# Short stacking cable for rack switches

**Who needs it**
- Network teams who link the rear stack ports of neighbouring one-unit switches, so that several work as one.
- They swap a cable from the rear aisle while the switches run. They have no tools to hand and can't risk loose parts in the rack.

**What it is**
- A 0.5 m copper data cable with the same screw-locked plug at each end.

**The port it must fit**
- 68 contacts: two rows of 34 at 0.8 mm, to SFF-8441. The springs are in the port.
- Sixteen 100 ohm pairs, eight each way, 16 Gbit/s each way.
- Earth contacts make first, then signals, then plug-present.
- D-shaped metal socket, 31.2 × 4.3 mm outside, wide side up, 2 mm proud of the panel, in a 34 × 6.7 mm opening.
- Two M3 nuts. Facing the plug's mating end, one is 25.4 mm left of the socket's centre and level with it; the other is 26.6 mm right and 12.1 mm higher. Threads run from 2 to 6 mm behind the panel face, with 12 mm free depth.
- Ports sit side by side, 52 mm apart. Both may be in use.
- A panel vent, 27 × 8 mm, centred 11 mm above the socket, must stay uncovered.

**Targets**
- Length 500 mm ± 20 mm, nose to nose.
- No more than 95 mm from the panel to the end of the bend protection.
- Cable bends to a 40 mm radius.
- Mass up to 300 g.
- Survives a 70 N cable pull, 35 N plugging force and 0.2 N·m of hand tightening at each nut.
- Emissions within CISPR 32 Class A.
- Dry indoor rooms; no sealing needed.

**Business**
- 100,000 cables a year.
- Factory cost under $15.

# The design

Positions are in one frame: x across from the nose's centre, y back from the panel face, z up from the plug's underside. The nose's centre is at z 5.9.

## Loads to design for

1. **I add margin to the three handling loads.** Tightening goes from 0.2 to 0.25 N·m. With a torque factor of 0.2, an M3 screw then pulls 0.25 / (0.2 × 0.003) ≈ 417 N. I work with 400 N, still a fifth above the 333 N at 0.2 N·m. Cable pull becomes 80 N and plugging force 40 N.

## Two plugs, 52 mm apart

2. **The housing is Z-shaped.** A rectangular housing round both screws would be 59 mm wide and would clash with its neighbour. Instead, a low block on the left stops at z 11 and a high block on the right starts at z 13. The neighbour's low block slides under with 2 mm to spare, and 1.5 mm remains beside the high block.

3. **The thumbscrews have different lengths.** On nested plugs, one knob sits straight above another. With 9 mm knobs on axes 12.1 mm apart, the gap is 3.1 mm. The low screw is 8 mm longer, so fingers meet the knobs at different depths. Everything ahead of the shank is common to both, which saves tooling.

4. **A bridge carries the top lip over the vent.** The plug bears on the panel along its bottom and top lips. If only the high block had a top lip, the low screw would pull outside the supported area and tip the plug. The bridge extends that lip left to about x −20, which brings both screw axes inside, though by only about 1 mm. Its window is at least 30 × 9 mm, so the vent stays open.

## Screws that wait for the nose

5. **Each screw slides about 10 mm and stays captive.** Home, its tip is 10.3 mm beyond the panel face. Drawn back, it is about 0.3 mm beyond, short of the nut's thread at 2 mm, so the plug can seat before any thread starts. A retaining clip would add a part and an operation. I use a 3.8 mm shoulder on the screw, ahead of a 3.2 mm slot.

6. **Each collar bears on one casting.** The low axis lies below the seam and the high axis above it, so the low seat belongs to the base and the high seat to the cover. The screws lie into open U-slots, and tongues on the other casting shut them in. The M3 thread sees 400 / 5.03 ≈ 80 MPa. The collar has about 16 mm² of seat, so the casting sees about 25 MPa.

## A shell that clamps and shields

7. **The housing is two zinc die castings.** Plated plastic could shield, but it would creep under the collars' standing load. Milled aluminium would work, but machining 400,000 halves a year doesn't suit a $15 cable. Zinc casts the slots, ribs and bosses in one shot. The castings make up most of the mass, so the mass limit keeps their general walls at 1.2 mm. The walls under the collars are 3 mm or more.

8. **Four M2 × 6 screws close the seam.** Two flank the cable and one sits in each block, near the thumbscrews' loads. The bare nickel faces touch, and a tongue 1.2 mm deep laps the seam on both sides of the wiring. Dry rooms need no gasket.

## Sixty-eight contacts, one earth path

9. **The nose is a drawn steel D-shell round a moulded tongue.** At 0.4 mm thick, the shell is 32.5 × 5.2 mm outside. Five inward dimples press on the socket's shell. The mouth flares by 0.35 mm a side to lead it in.

10. **The contacts are plain stamped brass.** The port has the springs, so a dearer spring alloy buys nothing. One contact serves all 68 places. Signals sit 0.3 mm deeper than earths and plug-present contacts 0.8 mm deeper, which sets the making order.

11. **A small circuit board joins contacts to cable.** Soldering wires straight to tails with 0.38 mm between them would be slow, and would leave the earths to be linked by hand. A 1.0 mm board fits between the two rows of tails, links the earths in its inner layers and offers flat wire pads. The model shows only a blank board so far; layers and pads must be drawn before release. Hot-melt round the joints is held by a rib of each casting.

## Keeping the pull off the solder

12. **The cable has 16 foil-wrapped pairs of 30 AWG and is 9 mm across.** At four diameters it bends to 36 mm. With 28 AWG the 7 mm core would scale to 8.8 mm and the cable to about 10.8 mm, which needs 43 mm and misses the limit.

13. **The braid is crimped between two brass tubes.** Clamping the jacket would squeeze the pairs and rely on soft PVC. Here a sleeve under the braid takes the crimp. The ferrule's rear face bears on a rib of each casting over about 15 mm²: 80 / 15 ≈ 5 MPa.

14. **A slotted boot spreads the bend over 26.5 mm.** It ends 84.5 mm from the panel.

## How each piece is made

- **Base, cover:** zinc die casting, one slide each for the front; tumbled, copper and nickel plated, tapped last. Needs draft and open slots.
- **Thumbscrews:** 23MnB4 steel, cold headed, thread and knurl rolled, necks turned, zinc plated.
- **Nose shell:** DC01 steel, deep drawn and nickel plated; flare and dimples last, since they are undercuts to the draw.
- **Insulator:** PPS-GF40, injection moulded along the tongue.
- **Contacts:** brass C260, progressive stamping; gold on the blade, tin on the tail.
- **Board:** four-layer FR4.
- **Ferrule, sleeve:** brass tube, cut, tumbled and nickel plated.
- **Boot:** injection-moulded TPE.
- **Bought:** cable, M2 × 6 screws, hot-melt, label.

## Assembly, with the solder joints in the open

1. Push the contacts into the insulator, fit the shell, slide in the board and solder the tails.
2. Thread boot and ferrule onto the cable, strip it, push the sleeve under the braid and crimp.
3. Solder the pairs to both faces of the board and pot the joints.
4. Lay this lead in the base, with the ferrule against its rear stop.
5. Lay in both thumbscrews and fit the cover.
6. Drive three cover screws from above and one from below.
7. Repeat at the other end, test every line and the shield, and apply the label.

## Check against the brief

- **Port fit and plugging force:** to be tested. The dimples overlap the socket by about 0.1 mm, so the fit depends on both shells' tolerances.
- **Ports 52 mm apart:** met; 1.5 mm at the tightest place.
- **Vent:** met; window at least 30 × 9 mm. Seen square from behind, the neck hides the vent's lower 3 mm.
- **Nuts:** met; 7.8 mm of full thread passes the panel face, and the tip reaches 10.3 of 12 mm.
- **Length:** met at about 500 mm, where 480 to 520 mm is allowed, with about 327 mm of cable between the boots.
- **Depth:** met, 84.5 of 95 mm.
- **Bend radius:** 36 mm by the four-diameter rule; to be tested on the bought cable.
- **Mass:** met, 260 of 300 g.
- **Cable pull:** to be tested. The stops are lightly loaded; the crimp's grip on the braid decides it.
- **Tightening:** screw stress is low. I estimate that the seam opens 0.04 mm at its worst corner; to be tested.
- **Making order:** set among the contacts by their 0.3 and 0.8 mm setbacks, but not yet shown with tolerances. Those of the contacts' seating and the port's springs must be summed against the smallest step, 0.3 mm.
- **Data rate and impedance:** to be tested. I estimate a dip to 91 ohms behind the tongue.
- **Emissions:** to be tested. The shield relies on bare metal contact along the seam.
- **Tool-free swap, no loose parts:** the screws stay captive, but both must be undone. A screw too tight for fingers needs a flat driver, which the users don't have. Tool-free release therefore stays open: try it on nested plugs after tightening to 0.2 N·m, and lengthen the knobs if fingers slip.
- **Cost:** not costed; parts, labour and tooling must be added up against the $15 first. Die casting, plain brass contacts and common screw tooling serve it.

design.py (build123d, millimetres) builds the pieces and their assembly, and ends with product, the parts list, where each made piece names the folder of its shop programs. Its other words: bodies: what moves as one, the first standing still; joins: how the copies of a body hold; joints: a tree, each at 0 in the pose drawn; flexible: thin and springy; stops: copies that meet at the end of a range; order: each copy with the way it comes from, and how far; show: about six seconds of the product at work; set: formed after fitting; part_of: the larger machine; in_place: wound, tied or threaded where it sits; yearly: how many are made in a year; spec: the ratings, loads, sizes and flows of such a product; tools: tool points with their payload.

FILE: design.py
"""Switch stacking cable, 0.5 m: two die-cast plugs with 68 contacts and two captive thumbscrews each.

A plug's own frame: x across from the middle of the nose, y back from the front lips, z up from the underside.
"""
from functools import cache
from math import copysign, cos, radians, tan

from build123d import *


# Housing
HALF, LEFT, RIGHT, TAIL_HALF = 20.25, -28.75, 30.25, 10
RIM_Y, FACE_Y, BRIDGE_Y, GUSSET_Y, BLOCK_Y, NECK_Y, LENGTH = 1.2, 2.5, 6.2, 9.5, 27, 34.4, 58
SEAM, LOW_TOP, DECK, HIGH_UNDER, HIGH_SEAM, NECK_TOP, HEIGHT = 8.5, 11, 11.6, 13, 15.2, 15.5, 24
WALL, GAP, OVERRUN, DRAFT, CORE_DRAFT = 1.2, 0.1, 0.5, 1, 2
FIT, SLIP, THRUST = 0.2, 0.05, 3  # room beside cast faces and in their seats, and the walls in front of the thumbscrews' collars
LAP, LAP_T = 1.2, 0.9  # the cover's tongue behind the seam
ROOT_R, EDGE_R, CORNER_R, RECESS_R = 0.3, 0.4, 0.8, 2
ROOF, SHELF, CEILING, INSIDE_Y = HEIGHT - WALL, HIGH_UNDER + WALL, DECK - WALL, FACE_Y + WALL
STEP_X, STEP_Z, TOWER_X = 17.6, 16.3, 18.6
FIN_FOOT_Y, FIN_TOP_Y, GUSSET_W, BEVEL, NECK_SLOPE = 30.7, 28, 1.5, 3, 30
WINDOW_W, WINDOW_H, WINDOW_Z, WINDOW_R = 30.8, 9.7, 16.9, 1.5
PANEL_W, PANEL_L, PANEL_Y, PANEL_R, PANEL_DEPTH = 21, 12, 25.5, 1.5, 0.25
GRIPS, GRIP_PITCH, GRIP_Y, GRIP_L, GRIP_W, GRIP_H = 4, 3.9, 45.3, 15.5, 2, 0.5

# Cover screws, ISO 7045 M2x6: two beside the neck, one down through the high block, one up through the low block
EAR_X, EAR_Y, EAR_D, EAR_SEAT, POST_Y, BULGE_D = 12.5, 50, 5.8, 10.5, 12.9, 8
EARS, HIGH_POST, LOW_POST = [(-EAR_X, EAR_Y), (EAR_X, EAR_Y)], (21.6, POST_Y), (-20.8, POST_Y)
POST_D, SOCKET_D, HEAD_SINK, POST_SINK = 4.2, 7, 1.7, 3.1
SCREW_D, SCREW_L, SCREW_CLEAR, SCREW_RECESS = 2, 6, 2.4, 4.4
PAN_D, PAN_H, PAN_R, CROSS_L, CROSS_W, CROSS_DEPTH = 4, 1.6, 0.9, 2.1, 0.5, 1
TAP_DRILL, TAP_DEPTH, DRILL_DEPTH = 1.6, 5.3, 6
BASE_TAPS = [Pos(*ear, SEAM) for ear in EARS] + [Pos(*HIGH_POST, HEIGHT - POST_SINK)]
COVER_SEATS = [Pos(*ear, EAR_SEAT) for ear in EARS] + [Pos(*HIGH_POST, HEIGHT - HEAD_SINK)]
COVER_TAP, BASE_SEAT = Pos(*LOW_POST, POST_SINK) * Rot(X=180), Pos(*LOW_POST, HEAD_SINK) * Rot(X=180)

WAYS, PITCH, PAIRS = 34, 0.8, 8
NOSE_W, NOSE_H, NOSE_R, NOSE_SLANT, NOSE_Y, SHEET = 34.4, 5.2, 1.7, 25, -2.5, 0.4
NOSE_Z = SEAM - NOSE_H / 2
MOUTH_L, MOUTH_FLARE, DIMPLE_D, DIMPLE_H = 0.6, 30, 1.2, 0.2
DIMPLES = [(-11, -1), (-4.6, 1.2), (0, -1), (4.6, 1.2), (11, -1)]
TONGUE_W, TONGUE_Y, TONGUE_LEAD, PIT = 27.8, -2.1, 0.25, 0.45
FLANGE_W, FLANGE_H, FLANGE_R, DRAW_R = 35.4, 8, 2, 0.6
BACK_Y, POCKET_Y, POCKET_W, POCKET_H, ARM_W, ARM_Y = 5.7, 4.9, 27.4, 3, 1.6, 9.5
PRESS = 0.09  # holds the shell on the insulator until the castings clamp both flanges
NOSE_ROOM = 0.15  # all round the plated shell, which the insulator swells, so that the castings shut on each other
PIP_X, PIP_Z, PIP_D, PIP_H, CRUSH = 16, 3.2, 0.8, 0.3, 0.1  # six pips, crushed by the castings' ribs, press the shell's flange on the front wall
RIB_X, RIB_Y, SILL = 15.5, BACK_Y + PIP_H - CRUSH, 3.6

# Contacts: the shell earths first; then earth contacts make, then signals, and the plug-present loops last
CONTACT_W, CONTACT_T, CONTACT_Y, ROW_GAP = 0.42, 0.25, -1.6, 1
TIP_W, TIP_L, TIP_BEND, KNEE_Y, HEEL_Y, HEEL_L, HEEL_BEND = 0.3, 0.6, 30, -1, 9.7, 0.75, 20
BARB_W, BARB_Y, BARB_L, SHOULDER_W, SHOULDER_L = 0.5, 3, 0.5, 0.58, 0.6
SLOT_W, SLOT_H, CHANNEL_W, CHANNEL_H, LIP_L = 0.45, 0.27, 0.34, 0.3, 0.12  # the bent tip runs in a channel and ends under a lip
SETBACK = {"earth": 0, "signal": 0.3, "sense": 0.8}
ROLES = ["sense", *["earth", "signal", "signal", "earth"] * PAIRS, "sense"]
WAY_X = [(k - (WAYS - 1) / 2) * PITCH for k in range(WAYS)]

# Paddle board: each face takes eight pairs, and the cable takes the upper (sending) pairs
# of one plug to the lower (receiving) pairs of the other
BOARD_W, BOARD_L, BOARD_T, BOARD_Y = 28.5, 17, ROW_GAP, 6.5
WIRE_D, WIRE_Y, WIRE_L, PAIR_D, PAIR_LAY, SPREAD_W, SPREAD_H, FAN_Y, CORE_Y = 0.25, 19, 3.5, 1.2, 1.35, 2.9, 0.9, 28, 41
PAIR_X = [(k - (PAIRS - 1) / 2) * 4 * PITCH for k in range(PAIRS)]
POT_W, POT_H, POT_Y, POT_L, POT_RIB_Y = 27, 4.6, 17.5, 10, 22  # hot-melt over the wire joints, held between a rib of each casting

# Thumbscrews: M3 x 0.5 into the nuts of the switch; they draw the top and bottom lips onto its panel
LOW_X, HIGH_X, HIGH_Z = -25.4, 26.6, 18
THREAD_D, THREAD_PITCH, THREAD_L, REACH, POINT_D, POINT_L = 3, 0.5, 14, 37.5, 1.6, 2.5
COLLAR_D, COLLAR_L, SHANK_D, KNOB_D, KNOB_L, KNOB_EDGE = 6.5, 2, 3.7, 9, 4.5, 0.5
KNURL_TEETH, KNURL_DEPTH, KNURL_TWIST = 22, 0.15, 30
LONG, SHORT, WAIST_D = 30.5, 22.5, 3
DRIVER_W, DRIVER_DEPTH, CENTRE_D = 1, 1.2, 2.4  # in the knob's end: a slot to free a tight screw, and the lathe's centre hole
STEM_D, KEEPER_D, KEEPER_END, FLOAT, PLAY = 2.7, 3.8, 21.5, 10, 0.3  # the shoulder that keeps the screw captive, and its travel
SEAT_D, SEAT_Y = 6, BLOCK_Y + FIT  # the collar's square seat, on one casting only
ENGAGE, THRUST_Y = REACH - SEAT_Y - POINT_L, BLOCK_Y - THRUST
WAIST_L = FLOAT + SEAT_Y - THRUST_Y + GAP
SCREW_SLOTS = [(THREAD_D + PLAY, FACE_Y, WALL), (WAIST_D + FIT, THRUST_Y, THRUST - FIT)]  # the front slot guides, the rear one keeps

# Cable, boots, ferrules
CABLE_D, CABLE_Z = 9, NECK_TOP / 2
BOOT_L, BOOT_ROOT_D, BOOT_END_D = 26.5, 15, 12.3
BOOT_SLOTS, BOOT_SLOT_PITCH, BOOT_SLOT_W, BOOT_WEB = 7, 3.4, 1.3, 3.5
BOOT_NECK_D, BOOT_BORE_D, BOOT_GRIP_D, BOOT_GRIP_L, BOOT_LEAD = 11.4, 9.3, 8.5, 4, 0.7  # the bore slides on the jacket, and only its end hugs it
CUFF_W, CUFF_H, CUFF_R, CUFF_T, CUFF_Y = 15, 12.4, 4, 2, -3.5  # the flange inside the housing that holds the boot
CORE_D, SLEEVE_D, SLEEVE_WALL, SLEEVE_L = 7, 8, 0.4, 9  # the sleeve lies under the braid and keeps the crimp off the pairs
FERRULE_AF, FERRULE_R, FERRULE_WALL, FERRULE_Y, FERRULE_L = 9.6, 2, 0.6, 43, 10
SADDLE_T, BITE = 1.8, 0.05  # the ears' screws draw each casting's saddle into a flat of the ferrule
FERRULE_ROOM = 0.4  # the ferrule lies against its rear stop, and its sawn and crimped length varies toward the front one
FRONT_STOP_Y, STOP_Y = FERRULE_Y - FERRULE_ROOM - WALL, FERRULE_Y + FERRULE_L
CABLE_RIBS = [(FRONT_STOP_Y, FRONT_STOP_Y + WALL), (EAR_Y - SADDLE_T / 2, EAR_Y + SADDLE_T / 2), (STOP_Y, STOP_Y + WALL)]
LABEL_FROM, LABEL_L, LABEL_T = 27, 47, 0.15

PLUGS = [Location(), Location((106, -10, 0), (0, 0, -12))]
LOOP = [(-4, 112, 7.4), (-5, 138, 6.6), (-2, 162, 5.8), (9, 181, 5.2), (30, 197.5, 4.7), (55, 204, 4.5),
        (88, 195, 4.7), (116, 171.5, 5.3), (130, 135, 6.4), (129, 100, 7.4)]
ON_END = (Align.CENTER, Align.CENTER, Align.MIN)


def run(height, angle=DRAFT):
    """How far a drafted face moves sideways over a height."""
    return height * tan(radians(angle))


def flank(y, inset=0):
    """Half width of the tapered part of the housing."""
    return HALF - (HALF - TAIL_HALF) * (y - BLOCK_Y) / (LENGTH - BLOCK_Y) - inset


def box(x0, x1, y0, y1):
    return [(x0, y0), (x1, y0), (x1, y1), (x0, y1)]


def across(y, z=0):
    """The plane square to the plug at y, facing the front."""
    return Plane((0, y, z), x_dir=(1, 0, 0), z_dir=(0, -1, 0))


def outline(points, plane):
    """A polygon; a third number rounds that corner."""
    with BuildSketch() as sketch:
        Polygon(*[p[:2] for p in points], align=None)
        for x, y, *radius in points:
            if any(radius):
                fillet(sketch.vertices().sort_by_distance((x, y))[0], *radius)
    return plane * sketch.face()


def upright(plan, z0, z1, lean=0, at=SEAM, foot=0):
    """A block on a plan that is true at the height `at`. Its sides lean in as they rise, or out if lean is negative."""
    with BuildPart() as block:
        extrude(outline(plan, Plane.XY.offset(z0)), z1 - z0, dir=(0, 0, 1))
        if lean:
            draft(block.faces().filter_by(Plane.XY, reverse=True), Plane.XY.offset(at), lean)
        if foot:
            fillet(block.edges().group_by(Axis.Z)[0], foot)
    return block.part


def lengthwise(section, y0, y1):
    """A section in x and z, run from y0 to y1."""
    return Solid.extrude(outline(section, across(y0)), (0, y1 - y0, 0))


def notch(x, z, width, y, wall=WALL, rise=5):
    """A round-bottomed slot through the wall that begins at y, open upward, or downward if rise is negative."""
    half, mouth = width / 2, width / 2 + run(abs(rise), CORE_DRAFT)
    with BuildPart() as slot:
        with BuildSketch(across(y - OVERRUN)), Locations((x, z)):
            Circle(half)
            Polygon((-half, 0), (half, 0), (mouth, rise), (-mouth, rise), align=None)
        extrude(amount=-wall - 2 * OVERRUN)
    return slot.part


def housing_plan(back, radius=0):
    return [(LEFT, -1), (HALF, -1), (HALF, BLOCK_Y), (flank(back), back, radius), (-flank(back), back, radius), (-HALF, BLOCK_Y), (LEFT, BLOCK_Y, CORNER_R)]


def room_plan(back, radius=0, inset=WALL):
    right = [(HALF - inset, FACE_Y + inset, CORNER_R), (HALF - inset, BLOCK_Y, 0), (flank(back, inset), back, radius)]
    return right + [(-x, y, r) for x, y, r in right[::-1]]


def trough_plan(x0, x1):
    return [(*corner, CORNER_R) for corner in box(x0, x1, INSIDE_Y, THRUST_Y)]


def step_back():
    return Plane((0, BLOCK_Y, SEAM), z_dir=(0, 1, run(1)))


def step():
    """The base's right side, where the seam steps up to the high block. The cover bears on its flank, its top and its back."""
    return lengthwise([(STEP_X, SEAM), (HALF, SEAM), (HALF + run(HIGH_UNDER - SEAM), HIGH_UNDER, WALL), (RIGHT, HIGH_UNDER),
                       (RIGHT - run(HIGH_SEAM - HIGH_UNDER), HIGH_SEAM), (STEP_X + run(HIGH_SEAM - SEAM, CORE_DRAFT), HIGH_SEAM, CORNER_R)],
                      -1, BLOCK_Y + 1).split(step_back(), Keep.BOTTOM)


def boss(at, d, end, root, angle=CORE_DRAFT):
    """A round boss, d across at its free end, with draft toward its root."""
    height = abs(root - end)
    return Solid.make_cone(d / 2, d / 2 + run(height, angle), height, Plane((*at, end), z_dir=(0, 0, root - end)))


def collar_seat(x, z, seam):
    """A U-shaped pad without draft, from round a thumbscrew to the seam."""
    half = SEAT_D / 2
    foot = z - copysign(half, seam - z)
    return lengthwise([(x - half, seam), (x - half, foot, half - GAP), (x + half, foot, half - GAP), (x + half, seam)], BLOCK_Y - WALL, SEAT_Y)


def slot_tongues(x, z, seam):
    """They reach across the seam and shut a thumbscrew's two slots in the other casting."""
    up = copysign(1, z - seam)
    return [upright(box(x - slot / 2 + GAP, x + slot / 2 - GAP, y, y + wall), *sorted((seam, z - up * slot / 2)), up * DRAFT, seam) for slot, y, wall in SCREW_SLOTS]


def screw_holes(*seats):
    """Cored holes, and recesses for the heads."""
    with BuildPart() as holes, Locations(*seats):
        Cylinder(SCREW_CLEAR / 2, SCREW_L)
        Cone(SCREW_RECESS / 2, SCREW_RECESS / 2 + run(SCREW_L, 3), SCREW_L, align=ON_END)
    return holes.part


def nose_section(grow=0):
    """The D of the nose, about its own middle."""
    top, foot, half = NOSE_W / 2, NOSE_W / 2 - run(NOSE_H, NOSE_SLANT), NOSE_H / 2
    with BuildSketch() as section:
        Polygon((-foot, -half), (foot, -half), (top, half), (-top, half), align=None)
        fillet(section.vertices(), NOSE_R)
        if grow:
            offset(amount=grow)
    return section.sketch


def hexagon(inset=0):
    """The crimped ferrule's outside, or with an inset its bore."""
    with BuildSketch() as section:
        RegularPolygon(FERRULE_AF / 2 - inset, 6, major_radius=False)
        fillet(section.vertices(), FERRULE_R - inset)
    return section.sketch


def nose_seat(up):
    """The seat of the shell's sleeve, root radius and flange, for the base (up = 1) or the cover (-1)."""
    with BuildPart() as seat:
        for grow, depth, taper in ((0, WALL + OVERRUN, 0), (DRAW_R, DRAW_R, 45)):
            with BuildSketch(across(INSIDE_Y, NOSE_Z)):
                width = add(nose_section(grow + NOSE_ROOM)).bounding_box().size.X
                if up > 0:
                    with Locations((0, NOSE_H / 2 - NOSE_R)):
                        Rectangle(width, NOSE_H, align=(Align.CENTER, Align.MIN))
            extrude(amount=depth, taper=taper)
        with BuildSketch(across(INSIDE_Y, NOSE_Z)):
            RectangleRounded(FLANGE_W + 2 * FIT, FLANGE_H + 2 * FIT, CORNER_R)
        extrude(amount=-WALL - FIT)
    return seat.part


def cable_seats(up):
    """The ferrule's saddle and two square stops, and the boot's seat, for the base (up = 1) or the cover (-1)."""
    corner = (FERRULE_AF / 2 + SLIP) / cos(radians(30))
    saddle = [(corner / 2, CABLE_Z - up * (FERRULE_AF / 2 - BITE), CORNER_R), (corner, CABLE_Z, 0), (corner, CABLE_Z + up, 0)]
    return [lengthwise(saddle + [(-x, z, r) for x, z, r in saddle[::-1]], FRONT_STOP_Y + WALL, STOP_Y),
            *[notch(0, CABLE_Z, d, y, rise=up) for d, y in ((CORE_D + FIT, FRONT_STOP_Y), (CABLE_D, STOP_Y), (BOOT_NECK_D, LENGTH - WALL))]]


def base_room():
    """The room in the tub, less the rib behind the insulator, the cable ribs and the screw bosses."""
    with BuildPart() as room:
        add(upright(room_plan(LENGTH - WALL, CORNER_R), WALL, HIGH_SEAM, -CORE_DRAFT))
        add(upright(box(-HALF, HALF, RIB_Y, RIB_Y + WALL), WALL, SEAM, DRAFT, NOSE_Z - PIP_Z)
            - upright(box(-RIB_X, RIB_X, 0, BLOCK_Y), SILL, SEAM, -CORE_DRAFT, SILL), mode=Mode.SUBTRACT)
        add([upright(box(-HALF, HALF, *span), WALL, SEAM, CORE_DRAFT) for span in CABLE_RIBS], mode=Mode.SUBTRACT)
        add([*[boss(ear, EAR_D, SEAM, WALL) for ear in EARS], boss(LOW_POST, SOCKET_D, SEAM, WALL)], mode=Mode.SUBTRACT)
        add(upright(box(-POT_W / 2, POT_W / 2, POT_RIB_Y, POT_RIB_Y + WALL), WALL, NOSE_Z - POT_H / 2, CORE_DRAFT, NOSE_Z), mode=Mode.SUBTRACT)
        fillet(room.edges().group_by(Axis.Z)[0], ROOT_R)
    return room.part


def base_casting():
    with BuildPart() as base:
        # tub, with the low thumbscrew's trough on its left and the floor of the high block on its right
        add([upright(housing_plan(LENGTH, CORNER_R), 0, SEAM, -DRAFT, foot=EDGE_R), step()])
        with BuildSketch(Plane.XY.offset(SEAM)), Locations(*EARS):
            Circle(EAR_D / 2)
        extrude(amount=-SEAM, taper=DRAFT)
        add([base_room(), upright(trough_plan(LEFT + WALL, -HALF), WALL, SEAM, -CORE_DRAFT, foot=EDGE_R),
             upright(trough_plan(HALF, RIGHT - WALL), SHELF, HIGH_SEAM, -CORE_DRAFT, HIGH_SEAM, EDGE_R)], mode=Mode.SUBTRACT)
        # post for the screw in the high block, and socket for the cover's post in the low block
        add([boss(HIGH_POST, POST_D, HEIGHT - POST_SINK, SHELF), boss(LOW_POST, SOCKET_D, POST_SINK, WALL)])
        add([boss(LOW_POST, POST_D + FIT, POST_SINK, SEAM), screw_holes(BASE_SEAT)], mode=Mode.SUBTRACT)
        # the low thumbscrew's seat and slots, and the tongues that shut the high one's
        add([collar_seat(LOW_X, NOSE_Z, SEAM), *slot_tongues(HIGH_X, HIGH_Z, HIGH_SEAM)])
        add([notch(LOW_X, NOSE_Z, *slot) for slot in SCREW_SLOTS], mode=Mode.SUBTRACT)
        # front recess, side rims and bottom lip; openings for nose and cable
        add(lengthwise([(LEFT + WALL, HEIGHT), (LEFT + WALL, WALL), (HALF - WALL, WALL), (HALF - WALL, SHELF, RECESS_R),
                        (RIGHT - WALL, SHELF), (RIGHT - WALL, HEIGHT)], -2, FACE_Y), mode=Mode.SUBTRACT)
        add(upright(box(LEFT - 1, RIGHT + 1, -2, RIM_Y), WALL, HEIGHT), mode=Mode.SUBTRACT)
        split(bisect_by=across(0), keep=Keep.BOTTOM)
        add([nose_seat(1), *cable_seats(1)], mode=Mode.SUBTRACT)
    return base.part


def tapped(casting, *mouths):
    with BuildPart() as piece:
        add(casting)
        with Locations(*mouths):
            Hole(SCREW_D / 2, TAP_DEPTH)
            Hole(TAP_DRILL / 2, DRILL_DEPTH)
    return piece.part


def make_base():
    return tapped(base_casting(), *BASE_TAPS)


def neck(inset, lean):
    """The raised, bevelled neck of the cover, or with an inset the room inside it."""
    front, back = NECK_Y - 2, LENGTH - inset
    with BuildPart() as hump:
        add(upright([(-flank(front, inset), front), (flank(front, inset), front), (flank(back, inset), back), (-flank(back, inset), back)],
                    SEAM, NECK_TOP - inset, lean))
        chamfer(hump.edges().group_by(Axis.Z)[-1].filter_by(Axis.X, reverse=True), BEVEL - inset / 2)
        split(bisect_by=Plane((0, NECK_Y + inset, DECK - inset / 2), z_dir=(0, 1, -run(1, NECK_SLOPE))))
        fillet(hump.edges() - hump.edges().group_by(Axis.Z)[0], CORNER_R)
    return hump.part


def bridge():
    return upright(box(-HALF, HALF - 1, -1, BRIDGE_Y), DECK, HEIGHT, DRAFT, DECK)


def window():
    with BuildPart() as opening:
        with BuildSketch(across(FACE_Y, WINDOW_Z)):
            RectangleRounded(WINDOW_W, WINDOW_H, WINDOW_R)
        extrude(amount=FACE_Y - BRIDGE_Y - GAP, taper=3)
    return opening.part


def cover_room():
    """The room under deck and neck. Round the wiring it is narrower than the tub by the lap's tongue."""
    narrow = upright(room_plan(LENGTH, inset=WALL + LAP_T), SEAM - LAP, HEIGHT, CORE_DRAFT)
    hollow = neck(WALL, CORE_DRAFT)
    with BuildPart() as room:
        add([narrow & upright(box(LEFT, RIGHT, 0, FRONT_STOP_Y), SEAM - LAP, CEILING), narrow & hollow])
        add(hollow.split(across(FRONT_STOP_Y + WALL / 2), Keep.BOTTOM))
    return room.part

def cover_casting():
    with BuildPart() as cover:
        # low block, deck, and the stepped wall of the high block, which ends in a fin
        add(upright(housing_plan(NECK_Y + 3), SEAM, HEIGHT, DRAFT))
        add(lengthwise([(LEFT - 1, LOW_TOP), (-HALF, LOW_TOP), (-HALF, DECK), (STEP_X - run(STEP_Z - DECK), DECK, EDGE_R), (STEP_X, STEP_Z, EDGE_R),
                        (TOWER_X, STEP_Z, EDGE_R), (TOWER_X + run(HEIGHT - STEP_Z), HEIGHT), (LEFT - 1, HEIGHT)], -2, LENGTH), mode=Mode.SUBTRACT)
        extrude(outline([(FIN_FOOT_Y, DECK), (LENGTH, DECK), (LENGTH, HEIGHT), (FIN_TOP_Y, HEIGHT)], Plane.YZ), HALF, dir=(1, 0, 0), mode=Mode.SUBTRACT)
        fillet([e for e in cover.edges().filter_by_position(Axis.Z, LOW_TOP, LOW_TOP) if e.center().X < -HALF - 1 and e.center().Y > 0], EDGE_R)
        add(neck(0, DRAFT))
        # bridge and its gusset, high block, screw bosses
        add(bridge())
        add(upright(box(-HALF, GUSSET_W - HALF, FACE_Y, GUSSET_Y), DECK, HEIGHT, DRAFT, DECK)
            .split(Plane((0, GUSSET_Y, DECK), z_dir=(0, HEIGHT - DECK, GUSSET_Y - BRIDGE_Y + 0.5)), Keep.BOTTOM))
        add(upright([(HALF - 1, -1), (RIGHT, -1), (RIGHT, BLOCK_Y, EDGE_R), (HALF - 1, BLOCK_Y)], HIGH_SEAM, HEIGHT, DRAFT, HIGH_UNDER))
        add(boss(HIGH_POST, BULGE_D, HEIGHT, DECK, DRAFT).split(Plane.YZ.offset(HALF - WALL / 2), Keep.BOTTOM))
        with BuildSketch(Plane.XY.offset(SEAM)), Locations(*EARS):
            Circle(EAR_D / 2)
        extrude(amount=DECK - SEAM, taper=DRAFT)
        # the seam: it follows the base's step, and a tongue laps it on both sides of the wiring
        inside = upright(room_plan(LENGTH, inset=WALL + GAP), SEAM - LAP, HEIGHT, -CORE_DRAFT)
        add(step() - inside, mode=Mode.SUBTRACT)
        add((inside & upright(box(LEFT, RIGHT, RIB_Y + WALL + FIT, FRONT_STOP_Y - FIT), SEAM - LAP, SEAM)) - boss(LOW_POST, SOCKET_D + FIT, SEAM, WALL))
        # rooms, with the ribs that bear on insulator, potting and ferrule
        add([cover_room(), upright(trough_plan(LEFT + WALL, -HALF), SEAM, LOW_TOP - WALL),
             upright(trough_plan(HALF, RIGHT - WALL), HIGH_SEAM, ROOF, CORE_DRAFT, HIGH_SEAM)], mode=Mode.SUBTRACT)
        fillet(cover.edges(Select.LAST).group_by(Axis.Z)[-1], ROOT_R)
        add(upright(box(WALL + FIT - HALF, HALF - WALL - FIT, RIB_Y, RIB_Y + WALL), SEAM, CEILING, -DRAFT, NOSE_Z + PIP_Z))
        add(upright(box(-POT_W / 2, POT_W / 2, POT_RIB_Y, POT_RIB_Y + WALL), NOSE_Z + POT_H / 2, CEILING, -CORE_DRAFT))
        fillet(cover.edges(Select.LAST).group_by(Axis.Z)[-1], ROOT_R)
        inner = neck(WALL / 2, DRAFT)
        add([upright(box(-HALF, HALF, *span), SEAM, NECK_TOP, -CORE_DRAFT) & inner for span in CABLE_RIBS])
        add([nose_seat(-1), *cable_seats(-1)], mode=Mode.SUBTRACT)
        # the ears' inner sides, post for the screw in the low block, and socket for the base's post in the high block
        add([boss(ear, EAR_D, SEAM, NECK_TOP) & inner for ear in EARS])
        add([boss(LOW_POST, SOCKET_D, SEAM, CEILING), boss(LOW_POST, POST_D, POST_SINK, SEAM), boss(HIGH_POST, EAR_D, HEIGHT - POST_SINK, ROOF)])
        add([boss(HIGH_POST, POST_D + FIT, HEIGHT - POST_SINK, HIGH_SEAM), screw_holes(*COVER_SEATS)], mode=Mode.SUBTRACT)
        # the high thumbscrew's seat and slots, and the tongues that shut the low one's
        add([collar_seat(HIGH_X, HIGH_Z, HIGH_SEAM), *slot_tongues(LOW_X, NOSE_Z, SEAM)])
        add([notch(HIGH_X, HIGH_Z, *slot, rise=-5) for slot in SCREW_SLOTS], mode=Mode.SUBTRACT)
        # front recess, side rims, top lip and window
        add(lengthwise([(LEFT + WALL, 0), (LEFT + WALL, LOW_TOP - WALL), (WALL - HALF, LOW_TOP - WALL, RECESS_R),
                        (WALL - HALF + run(ROOF - DECK), ROOF, EDGE_R), (RIGHT - WALL, ROOF), (RIGHT - WALL, 0)], -2, FACE_Y), mode=Mode.SUBTRACT)
        add([upright(box(LEFT - 1, RIGHT + 1, -2, RIM_Y), 0, ROOF), window()], mode=Mode.SUBTRACT)
        split(bisect_by=across(0), keep=Keep.BOTTOM)
        # label panel and grip ribs
        with BuildSketch(Plane.XY.offset(DECK)), Locations((0, PANEL_Y)):
            RectangleRounded(PANEL_W, PANEL_L, PANEL_R)
        extrude(amount=-PANEL_DEPTH, mode=Mode.SUBTRACT)
        with BuildSketch(Plane.XY.offset(NECK_TOP)), Locations((0, GRIP_Y)), GridLocations(0, GRIP_PITCH, 1, GRIPS):
            SlotOverall(GRIP_L, GRIP_W)
        extrude(amount=GRIP_H)
        fillet(cover.edges(Select.LAST).group_by(Axis.Z)[-1], EDGE_R)
    return cover.part


def make_cover():
    return tapped(cover_casting(), COVER_TAP)


@cache
def knob():
    """The diamond-knurled head: two twisted stars, one of each hand, cut it."""
    with BuildSketch() as star:
        Polygon(*[Vector(KNOB_D / 2 - KNURL_DEPTH * (k % 2), 0).rotate(Axis.Z, 180 * k / KNURL_TEETH) for k in range(2 * KNURL_TEETH)], align=None)
    with BuildPart() as head:
        Cylinder(KNOB_D / 2 + 0.05, KNOB_L, align=ON_END)
        chamfer(head.edges().filter_by(GeomType.CIRCLE), KNOB_EDGE)
        for hand in (1, -1):
            add(Solid.extrude_linear_with_rotation(star.face(), (0, 0, 0), (0, 0, KNOB_L), hand * KNURL_TWIST), mode=Mode.INTERSECT)
        with Locations((0, 0, KNOB_L)):
            Box(2 * KNOB_D, DRIVER_W, 2 * DRIVER_DEPTH, mode=Mode.SUBTRACT)
            Cone(0, CENTRE_D / 2, run(CENTRE_D / 2, 60), align=(Align.CENTER, Align.CENTER, Align.MAX), mode=Mode.SUBTRACT)
    return head.part


def make_thumbscrew(length):
    """Along z, with the collar's bearing face at the origin and the tip below."""
    steps = [(POINT_D, -REACH), (THREAD_D, POINT_L - REACH), (THREAD_D, THREAD_L - REACH), (STEM_D, THREAD_L - REACH),
             (STEM_D, -KEEPER_END - 1), (KEEPER_D, -KEEPER_END), (KEEPER_D, -WAIST_L), (WAIST_D, -WAIST_L), (WAIST_D, 0),
             (COLLAR_D, 0), (COLLAR_D, COLLAR_L), (SHANK_D, COLLAR_L), (SHANK_D, length - KNOB_L), (0, length - KNOB_L), (0, -REACH)]
    with BuildPart() as screw:
        with BuildSketch(Plane.XZ):
            Polygon(*[(d / 2, z) for d, z in steps], align=None)
        revolve(axis=Axis.Z)
        with Locations((0, 0, length - KNOB_L)):
            add(knob())
    return screw.part


def make_long_thumbscrew():
    return make_thumbscrew(LONG)


def make_short_thumbscrew():
    return make_thumbscrew(SHORT)


def drawn_shell():
    """A drawn, flanged sleeve about the nose's axis."""
    with BuildPart() as shell:
        with BuildSketch(across(INSIDE_Y)):
            RectangleRounded(FLANGE_W, FLANGE_H, FLANGE_R)
        extrude(amount=-SHEET)
        with BuildSketch(across(INSIDE_Y)):
            add(nose_section())
        extrude(amount=INSIDE_Y - NOSE_Y)
        fillet(shell.faces().filter_by(Plane.XZ).sort_by(Axis.Y)[1].inner_wires()[0].edges(), DRAW_R)
        with BuildSketch(across(NOSE_Y)):
            add(nose_section(-SHEET))
        extrude(amount=NOSE_Y - BACK_Y, mode=Mode.SUBTRACT)
        fillet(shell.faces().sort_by(Axis.Y)[-1].inner_wires()[0].edges(), DRAW_R + SHEET)
    return shell.part


def make_nose_shell():
    """The flared mouth leads the socket's shell in, and five dimples in the floor press on it."""
    with BuildPart() as shell:
        add(drawn_shell())
        for grow, mode in ((0, Mode.ADD), (-SHEET, Mode.SUBTRACT)):
            with BuildSketch(across(NOSE_Y + MOUTH_L)):
                add(nose_section(grow))
            extrude(amount=MOUTH_L, taper=-MOUTH_FLARE, mode=mode)
        for z, mode in ((SHEET, Mode.ADD), (0, Mode.SUBTRACT)):
            with Locations((0, 0, z - NOSE_H / 2)), Locations(*DIMPLES):
                Cone(DIMPLE_D / 2, DIMPLE_D / 4, DIMPLE_H, align=ON_END, mode=mode)
    return shell.part


def contact_ways():
    """For each contact a slot that ends at a lip, and beneath it a channel that runs on to the pit in the tongue's end."""
    with BuildPart() as ways:
        with BuildSketch(across(TONGUE_Y + PIT)), GridLocations(PITCH, ROW_GAP - CHANNEL_H, WAYS, 2):
            Rectangle(CHANNEL_W, CHANNEL_H)
        extrude(amount=TONGUE_Y + PIT - POCKET_Y)
        for role, setback in SETBACK.items():
            lip = CONTACT_Y + setback + LIP_L
            with BuildSketch(across(lip)), Locations(*[(x, 0) for x, kind in zip(WAY_X, ROLES) if kind == role]), GridLocations(0, ROW_GAP + SLOT_H, 1, 2):
                Rectangle(SLOT_W, SLOT_H)
            extrude(amount=lip - POCKET_Y)
    return ways.part


def make_insulator():
    """Flange, plug for the shell's root, slotted tongue and two arms that hold the board, about the nose's axis."""
    with BuildPart() as insulator:
        with BuildSketch(across(INSIDE_Y + SHEET)):
            RectangleRounded(FLANGE_W, FLANGE_H, FLANGE_R)
        extrude(amount=INSIDE_Y + SHEET - BACK_Y)
        with BuildSketch(across(FACE_Y)):
            add(nose_section(PRESS / 2 - SHEET))
        extrude(amount=FACE_Y - BACK_Y)
        with BuildSketch(across(FACE_Y)):
            Rectangle(TONGUE_W, ROW_GAP + 2 * CONTACT_T)
        extrude(amount=FACE_Y - TONGUE_Y)
        chamfer(insulator.edges().group_by(Axis.Y)[0], TONGUE_LEAD)
        with BuildSketch(across(BACK_Y)):
            Rectangle(POCKET_W + 2 * ARM_W, POCKET_H)
        extrude(amount=BACK_Y - ARM_Y)
        for y, width, height in ((POCKET_Y, POCKET_W, POCKET_H), (BOARD_Y, BOARD_W + GAP, BOARD_T + FIT)):
            with BuildSketch(across(y)):
                Rectangle(width, height)
            extrude(amount=y - ARM_Y, mode=Mode.SUBTRACT)
        with Locations(-across(BACK_Y)), GridLocations(PIP_X, 2 * PIP_Z, 3, 2):
            Cone(PIP_D / 2, PIP_D / 2 - PIP_H, PIP_H, align=ON_END)
        add(contact_ways(), mode=Mode.SUBTRACT)
        with BuildSketch(across(TONGUE_Y)), GridLocations(PITCH, 0, WAYS, 1):
            Rectangle(PIT, PIT)
        extrude(amount=-PIT, mode=Mode.SUBTRACT)
    return insulator.part


def contact_edge():
    """The flat contact's right edge from tip to tail: narrow tip, blade, two barbs, and the shoulder by which it is pushed in."""
    tip, half, shoulder, back = TIP_W / 2, CONTACT_W / 2, SHOULDER_W / 2, POCKET_Y + SHOULDER_L
    barbs = [p for y in (BARB_Y, BARB_Y + BARB_L) for p in ((BARB_W / 2, y + BARB_L / 2), (half, y + BARB_L / 2 + GAP))]
    return [(tip, KNEE_Y - TIP_L), (tip, KNEE_Y + GAP), (half, KNEE_Y + GAP + TIP_W), (half, BARB_Y - BARB_L / 2), *barbs,
            (half, POCKET_Y), (shoulder, POCKET_Y), (shoulder, back), (half, back), (half, HEEL_Y + HEEL_L)]


def make_contact():
    """The tip is bent in, to lie under the tongue's lip; the tail's end is bent out, to lead the board in."""
    knee, heel = Vector(KNEE_Y, CONTACT_T / 2), Vector(HEEL_Y, CONTACT_T / 2)
    with BuildPart() as contact:
        with BuildSketch(Plane.YZ):
            with BuildLine():
                FilletPolyline(knee - Vector(TIP_L, 0).rotate(Axis.Z, TIP_BEND), knee, heel, heel + Vector(HEEL_L, 0).rotate(Axis.Z, HEEL_BEND), radius=1.5 * CONTACT_T)
            trace(line_width=CONTACT_T)
        extrude(amount=SHOULDER_W, both=True)
        with BuildSketch():
            Polygon(*contact_edge(), *[(-x, y) for x, y in contact_edge()[::-1]], align=None)
        extrude(amount=ROW_GAP, both=True, mode=Mode.INTERSECT)
    return contact.part


def make_paddle_board():
    with BuildPart() as board:
        Box(BOARD_W, BOARD_L, BOARD_T, align=(Align.CENTER, Align.MIN, Align.MIN))
    return board.part


def boot_bore():
    """Half its section, with a lead-in at the end that goes on first."""
    bore, grip, start = BOOT_BORE_D / 2, BOOT_GRIP_D / 2, BOOT_L - BOOT_GRIP_L
    return [(0, CUFF_Y), (bore + GAP, CUFF_Y), (bore, start - BOOT_LEAD), (grip, start), (grip, BOOT_L - BOOT_LEAD), (bore, BOOT_L), (0, BOOT_L)]


def make_boot():
    """Along y, with the housing's rear face at the origin."""
    with BuildPart() as boot:
        with BuildSketch():
            Polygon((0, CUFF_Y), (BOOT_NECK_D / 2, CUFF_Y), (BOOT_NECK_D / 2, 0), (BOOT_ROOT_D / 2, 0), (BOOT_END_D / 2, BOOT_L), (0, BOOT_L), align=None)
        revolve(axis=Axis.Y)
        fillet(boot.edges().group_by(Axis.Y)[-1], CORNER_R)
        with BuildSketch(across(CUFF_Y)):
            RectangleRounded(CUFF_W, CUFF_H, CUFF_R)
        extrude(amount=-CUFF_T)
        with BuildSketch():
            Polygon(*boot_bore(), align=None)
        revolve(axis=Axis.Y, mode=Mode.SUBTRACT)
        for k in range(BOOT_SLOTS):  # pairs of slots, each a quarter turn from the last
            with BuildSketch(across(BOOT_L - (k + 1) * BOOT_SLOT_PITCH + BOOT_SLOT_W / 2)), PolarLocations(BOOT_WEB / 2, 2, start_angle=90 * k):
                Rectangle(BOOT_ROOT_D, BOOT_ROOT_D, align=(Align.MIN, Align.CENTER))
            extrude(amount=-BOOT_SLOT_W, mode=Mode.SUBTRACT)
    return boot.part


def make_ferrule():
    """As crimped to a hexagon, with the braid between it and the sleeve."""
    with BuildPart() as ferrule:
        with BuildSketch():
            add(hexagon())
            add(hexagon(FERRULE_WALL), mode=Mode.SUBTRACT)
        extrude(amount=FERRULE_L)
    return ferrule.part


def make_sleeve():
    with BuildPart() as sleeve:
        Cylinder(SLEEVE_D / 2, SLEEVE_L, align=ON_END)
        Hole(SLEEVE_D / 2 - SLEEVE_WALL)
    return sleeve.part


@cache
def make_pairs():
    """The cable's stripped end: 16 pairs fan out, and each lays its two wires and two drains on four pads."""
    with BuildPart() as pairs:
        with BuildSketch(across(FERRULE_Y, CABLE_Z)):
            Circle(CORE_D / 2)
        extrude(amount=FERRULE_Y - CORE_Y)
        for side in (1, -1):
            for k, x in enumerate(PAIR_X):
                for y, at, width, height in ((CORE_Y, ((k // 2 - 1.5) * PAIR_LAY, CABLE_Z + side * (k % 2 + 0.5) * PAIR_LAY), PAIR_D, PAIR_D),
                                             (FAN_Y, (x, NOSE_Z + side * (BOARD_T + PAIR_D) / 2), PAIR_D, PAIR_D),
                                             (WIRE_Y + WIRE_L, (x, NOSE_Z + side * (BOARD_T + SPREAD_H) / 2), SPREAD_W, SPREAD_H)):
                    with BuildSketch(across(y)), Locations(at):
                        RectangleRounded(width, height, GAP if width > height else PAIR_D / 2 - SLIP)
                loft(ruled=True)
        with BuildSketch(across(WIRE_Y, NOSE_Z)), GridLocations(PITCH, BOARD_T + WIRE_D, 4 * PAIRS, 2):
            Rectangle(WIRE_D, WIRE_D)
        extrude(amount=-WIRE_L)
    return pairs.part


def make_potting():
    with BuildPart() as potting:
        with BuildSketch(across(POT_Y, NOSE_Z)):
            RectangleRounded(POT_W, POT_H, CORNER_R)
        extrude(amount=-POT_L)
        add([Pos(0, BOARD_Y, NOSE_Z - BOARD_T / 2) * make_paddle_board(), make_pairs()], mode=Mode.SUBTRACT)
    return potting.part


def on_plug(plug, *point):
    return (plug * Pos(*point)).position


def cable_loop():
    ends = [on_plug(plug, 0, LENGTH + BOOT_L, CABLE_Z) for plug in PLUGS]
    return Edge.make_spline([ends[0], *map(Vector, LOOP), ends[1]], [PLUGS[0].y_axis.direction, -PLUGS[1].y_axis.direction])


def make_cable():
    loop = cable_loop()
    with BuildPart() as cable:
        with BuildLine():
            add(loop)
            for plug, end in zip(PLUGS, (0, 1)):
                Line(on_plug(plug, 0, STOP_Y, CABLE_Z), loop @ end)
        with BuildSketch(across(STOP_Y, CABLE_Z)):
            Circle(CABLE_D / 2)
        sweep()
        ends = [plug * across(FERRULE_Y, CABLE_Z).location for plug in PLUGS]
        with BuildSketch(*ends):  # the bared braid, opened over the sleeve
            add(hexagon(FERRULE_WALL))
        extrude(amount=-FERRULE_L)
        with BuildSketch(*ends):
            Circle(SLEEVE_D / 2)
            Circle(CORE_D / 2, mode=Mode.SUBTRACT)
        extrude(amount=-SLEEVE_L, mode=Mode.SUBTRACT)
    return cable.part


def make_label():
    loop = cable_loop()
    stretch = loop.trim(LABEL_FROM / loop.length, (LABEL_FROM + LABEL_L) / loop.length)
    with BuildPart() as label:
        with BuildSketch(Plane(stretch @ 0, z_dir=stretch % 0)):
            Circle(CABLE_D / 2 + LABEL_T)
            Circle(CABLE_D / 2, mode=Mode.SUBTRACT)
        sweep(path=stretch)
    return label.part


def make_cover_screw():
    """ISO 7045 M2x6."""
    with BuildPart() as screw:
        Cylinder(PAN_D / 2, PAN_H, align=ON_END)
        fillet(screw.edges().group_by(Axis.Z)[-1], PAN_R)
        Cylinder(SCREW_D / 2, SCREW_L, align=(Align.CENTER, Align.CENTER, Align.MAX))
        with BuildSketch(Plane.XY.offset(PAN_H)):
            Rectangle(CROSS_L, CROSS_W)
            Rectangle(CROSS_W, CROSS_L)
        extrude(amount=-CROSS_DEPTH, mode=Mode.SUBTRACT)
    return screw.part

if __name__ == "__main__":
    base, cover, screw, boot, ferrule = make_base(), make_cover(), make_cover_screw(), make_boot(), make_ferrule()
    shell, insulator, contact, board = make_nose_shell(), make_insulator(), make_contact(), make_paddle_board()
    long_screw, short_screw, sleeve, pairs, potting = make_long_thumbscrew(), make_short_thumbscrew(), make_sleeve(), make_pairs(), make_potting()
    ways = [Pos(x, SETBACK[role], NOSE_Z) * Rot(Y=turn) * Pos(Z=ROW_GAP / 2) for turn in (0, 180) for x, role in zip(WAY_X, ROLES)]
    assembly = Compound(children=[
        *[plug * base for plug in PLUGS],  # Base
        *[plug * cover for plug in PLUGS],  # Cover
        *[plug * seat * screw for plug in PLUGS for seat in (*COVER_SEATS, BASE_SEAT)],  # Cover screw
        *[plug * Pos(LOW_X, SEAT_Y, NOSE_Z) * Rot(X=-90) * long_screw for plug in PLUGS],  # Long thumbscrew
        *[plug * Pos(HIGH_X, SEAT_Y, HIGH_Z) * Rot(X=-90) * short_screw for plug in PLUGS],  # Short thumbscrew
        *[plug * Pos(Z=NOSE_Z) * shell for plug in PLUGS],  # Nose shell
        *[plug * Pos(Z=NOSE_Z) * insulator for plug in PLUGS],  # Insulator
        *[plug * way * contact for plug in PLUGS for way in ways],  # Contact
        *[plug * Pos(0, BOARD_Y, NOSE_Z - BOARD_T / 2) * board for plug in PLUGS],  # Paddle board
        *[plug * pairs for plug in PLUGS],  # Cable pairs
        *[plug * potting for plug in PLUGS],  # Potting
        *[plug * Pos(0, FERRULE_Y, CABLE_Z) * Rot(X=-90) * ferrule for plug in PLUGS],  # Ferrule
        *[plug * Pos(0, FERRULE_Y, CABLE_Z) * Rot(X=-90) * sleeve for plug in PLUGS],  # Sleeve
        *[plug * Pos(0, LENGTH, CABLE_Z) * boot for plug in PLUGS],  # Boot
        Location() * make_cable(),  # Cable-1
        Location() * make_label(),  # Label-1
    ])

ENDS = (1, 2)
CONTACTS = {n: [f"Contact-{2 * WAYS * (n - 1) + k + 1}" for k in range(2 * WAYS)] for n in ENDS}
THUMBSCREWS = [(f"{size} screw {n}", f"{size.title()} thumbscrew-{n}", n, place, f"{casting}-{n}")
               for n in ENDS for size, place, casting in (("long", (LOW_X, NOSE_Z), "Base"), ("short", (HIGH_X, HIGH_Z), "Cover"))]
CABLE = "data cable 9 mm, 16 foil-wrapped pairs with drain wires, 100 ohm 30 AWG, tinned braid, clear PVC jacket"
BACKWARD = {n: plug.y_axis.direction for n, plug in zip(ENDS, PLUGS)}
UP, DOWN = [0, 0, 1], [0, 0, -1]

product = {
    "name": "Switch stacking cable, 0.5 m",
    "yearly": 100000,
    "part_of": "stack of network switches",
    "pieces": {
        "Base": {"folder": "base", "material": "zinc", "finish": "nickel"},
        "Cover": {"folder": "cover", "material": "zinc", "finish": "nickel"},
        "Long thumbscrew": {"folder": "long_thumbscrew", "material": "bolt steel 23MnB4", "finish": "zinc steel"},
        "Short thumbscrew": {"folder": "short_thumbscrew", "material": "bolt steel 23MnB4", "finish": "zinc steel"},
        "Nose shell": {"folder": "nose_shell", "material": "steel DC01", "finish": "nickel"},
        "Insulator": {"folder": "insulator", "material": "PPS-GF40", "finish": "#e6e1d3 plastic"},
        "Contact": {"folder": "contact", "material": "brass C260", "finish": "gold"},  # gold on the blade, tin on the tail
        "Paddle board": {"folder": "paddle_board", "material": "FR4", "finish": "green plastic"},
        "Ferrule": {"folder": "ferrule", "material": "brass C260", "finish": "nickel", "set": True},
        "Sleeve": {"folder": "sleeve", "material": "brass C260", "finish": "nickel"},
        "Boot": {"folder": "boot", "material": "TPE", "finish": "black rubber"},
        "Cover screw": {"bought": "ISO7045 M2x6", "finish": "zinc steel"},
        "Cable": {"bought": CABLE, "material": "PVC", "finish": "#8e8b78 plastic", "grams": 44},
        "Cable pairs": {"bought": CABLE, "material": "copper", "finish": "aluminium", "grams": 0.9},
        "Potting": {"bought": "hot-melt polyamide potting resin V0", "material": "resin", "finish": "#c8963c plastic", "grams": 0.9},
        "Label": {"bought": "self-adhesive wrap-round cable label 47 wide", "material": "PET", "finish": "white plastic", "flexible": True, "grams": 0.3},
    },
    "bodies": {"cable": [], **{name: [copy] for name, copy, *_ in THUMBSCREWS}},  # the cable bends between the plugs
    "joins": [["Label-1", "Cable-1", "glue"]] + [join for n in ENDS for join in (
        [f"Insulator-{n}", f"Nose shell-{n}", "press"],
        *[[f"{piece}-{n}", "Cable-1", "crimp"] for piece in ("Ferrule", "Sleeve")],
        [f"Cable pairs-{n}", f"Paddle board-{n}", "solder"],
        *[[f"Potting-{n}", f"{piece}-{n}", "glue"] for piece in ("Paddle board", "Cable pairs")],
        *[[contact, f"Insulator-{n}", "press"] for contact in CONTACTS[n]],
        *[[contact, f"Paddle board-{n}", "solder"] for contact in CONTACTS[n]])],
    # unplugged, the thumbscrews slide and turn freely; in the switch's nuts they are screws, held by the friction of thread and collar
    "joints": [{"name": name, "type": "turn-slide", "on": "cable", "moves": name, "at": on_plug(PLUGS[n - 1], x, SEAT_Y, z),
                "axis": BACKWARD[n], "range": [0, FLOAT]} for name, _, n, (x, z), _ in THUMBSCREWS],
    "stops": [{"joint": f"{name}.slide", "at": end, "between": [copy, casting]} for name, copy, *_, casting in THUMBSCREWS for end in (0, FLOAT)],
    # both faces of each board are soldered and potted in the open, before the castings close round the lead
    "order": [
        *[{"group": f"insert {n}", "steps": [
            {"put": [f"Insulator-{n}"]},
            *[{"put": CONTACTS[n][first::4], "from": BACKWARD[n], "travel": 14} for first in range(4)],
            {"put": [f"Nose shell-{n}"], "from": -BACKWARD[n], "travel": 10},
            {"put": [f"Paddle board-{n}"], "from": BACKWARD[n], "travel": 8}]} for n in ENDS],
        {"put": ["Cable-1"]},
        *[move for n in ENDS for move in (
            *[{"put": [f"{piece}-{n}"], "from": -BACKWARD[n], "travel": 45} for piece in ("Boot", "Ferrule", "Sleeve")],
            {"put": [f"Cable pairs-{n}"], "in_place": "opened"},
            {"put": [f"@insert {n}"], "from": -BACKWARD[n], "travel": 10},
            {"put": [f"Potting-{n}"], "in_place": "poured"},
            {"put": [f"Base-{n}"], "from": DOWN, "travel": 30},
            {"put": [f"Long thumbscrew-{n}", f"Short thumbscrew-{n}"], "from": UP, "travel": 30},
            {"put": [f"Cover-{n}"], "from": UP, "travel": 30},
            {"put": [f"Cover screw-{4 * n - k}" for k in (1, 2, 3)], "from": UP, "travel": 15},
            {"put": [f"Cover screw-{4 * n}"], "from": DOWN, "travel": 15})],
        {"put": ["Label-1"], "in_place": "wound"}],
    "show": [{"move": {f"{name}.slide": FLOAT for name, *_ in THUMBSCREWS}, "seconds": 1.5},
             {"move": {f"{name}.slide": ENGAGE for name, *_ in THUMBSCREWS}, "seconds": 1},
             {"move": {f"{name}.{way}": to for name, *_ in THUMBSCREWS for way, to in (("slide", 0), ("turn", -360 * ENGAGE / THREAD_PITCH))},
              "seconds": 3.5, "steady": True}],
    "spec": {"grams": 260, "watts": 0,
             "mates": [["Long thumbscrew-1", "M3"], ["Short thumbscrew-1", "M3"]],
             # both thumbscrews must be undone to free a plug
             "swap": {"pull": [0, 1, 0], "grip": "Cover-1", "release": "long screw 1", "tools": False, "undo": ["Long thumbscrew-1", "Short thumbscrew-1"]},
             "amps": {"Contact-1": 0.3},
             # the 400 N is the nut's pull at 0.25 N m: the switch's panel takes it back at the lips, and the cable carries none of it
             "loads": [{"on": "Ferrule-1", "newtons": 80, "way": [0, 1, 0]}, {"on": "Insulator-1", "newtons": 40, "way": [0, 1, 0]},
                       *[{"on": f"{size} thumbscrew-1", "newtons": 400, "way": [0, -1, 0]} for size in ("Long", "Short")]]},
}
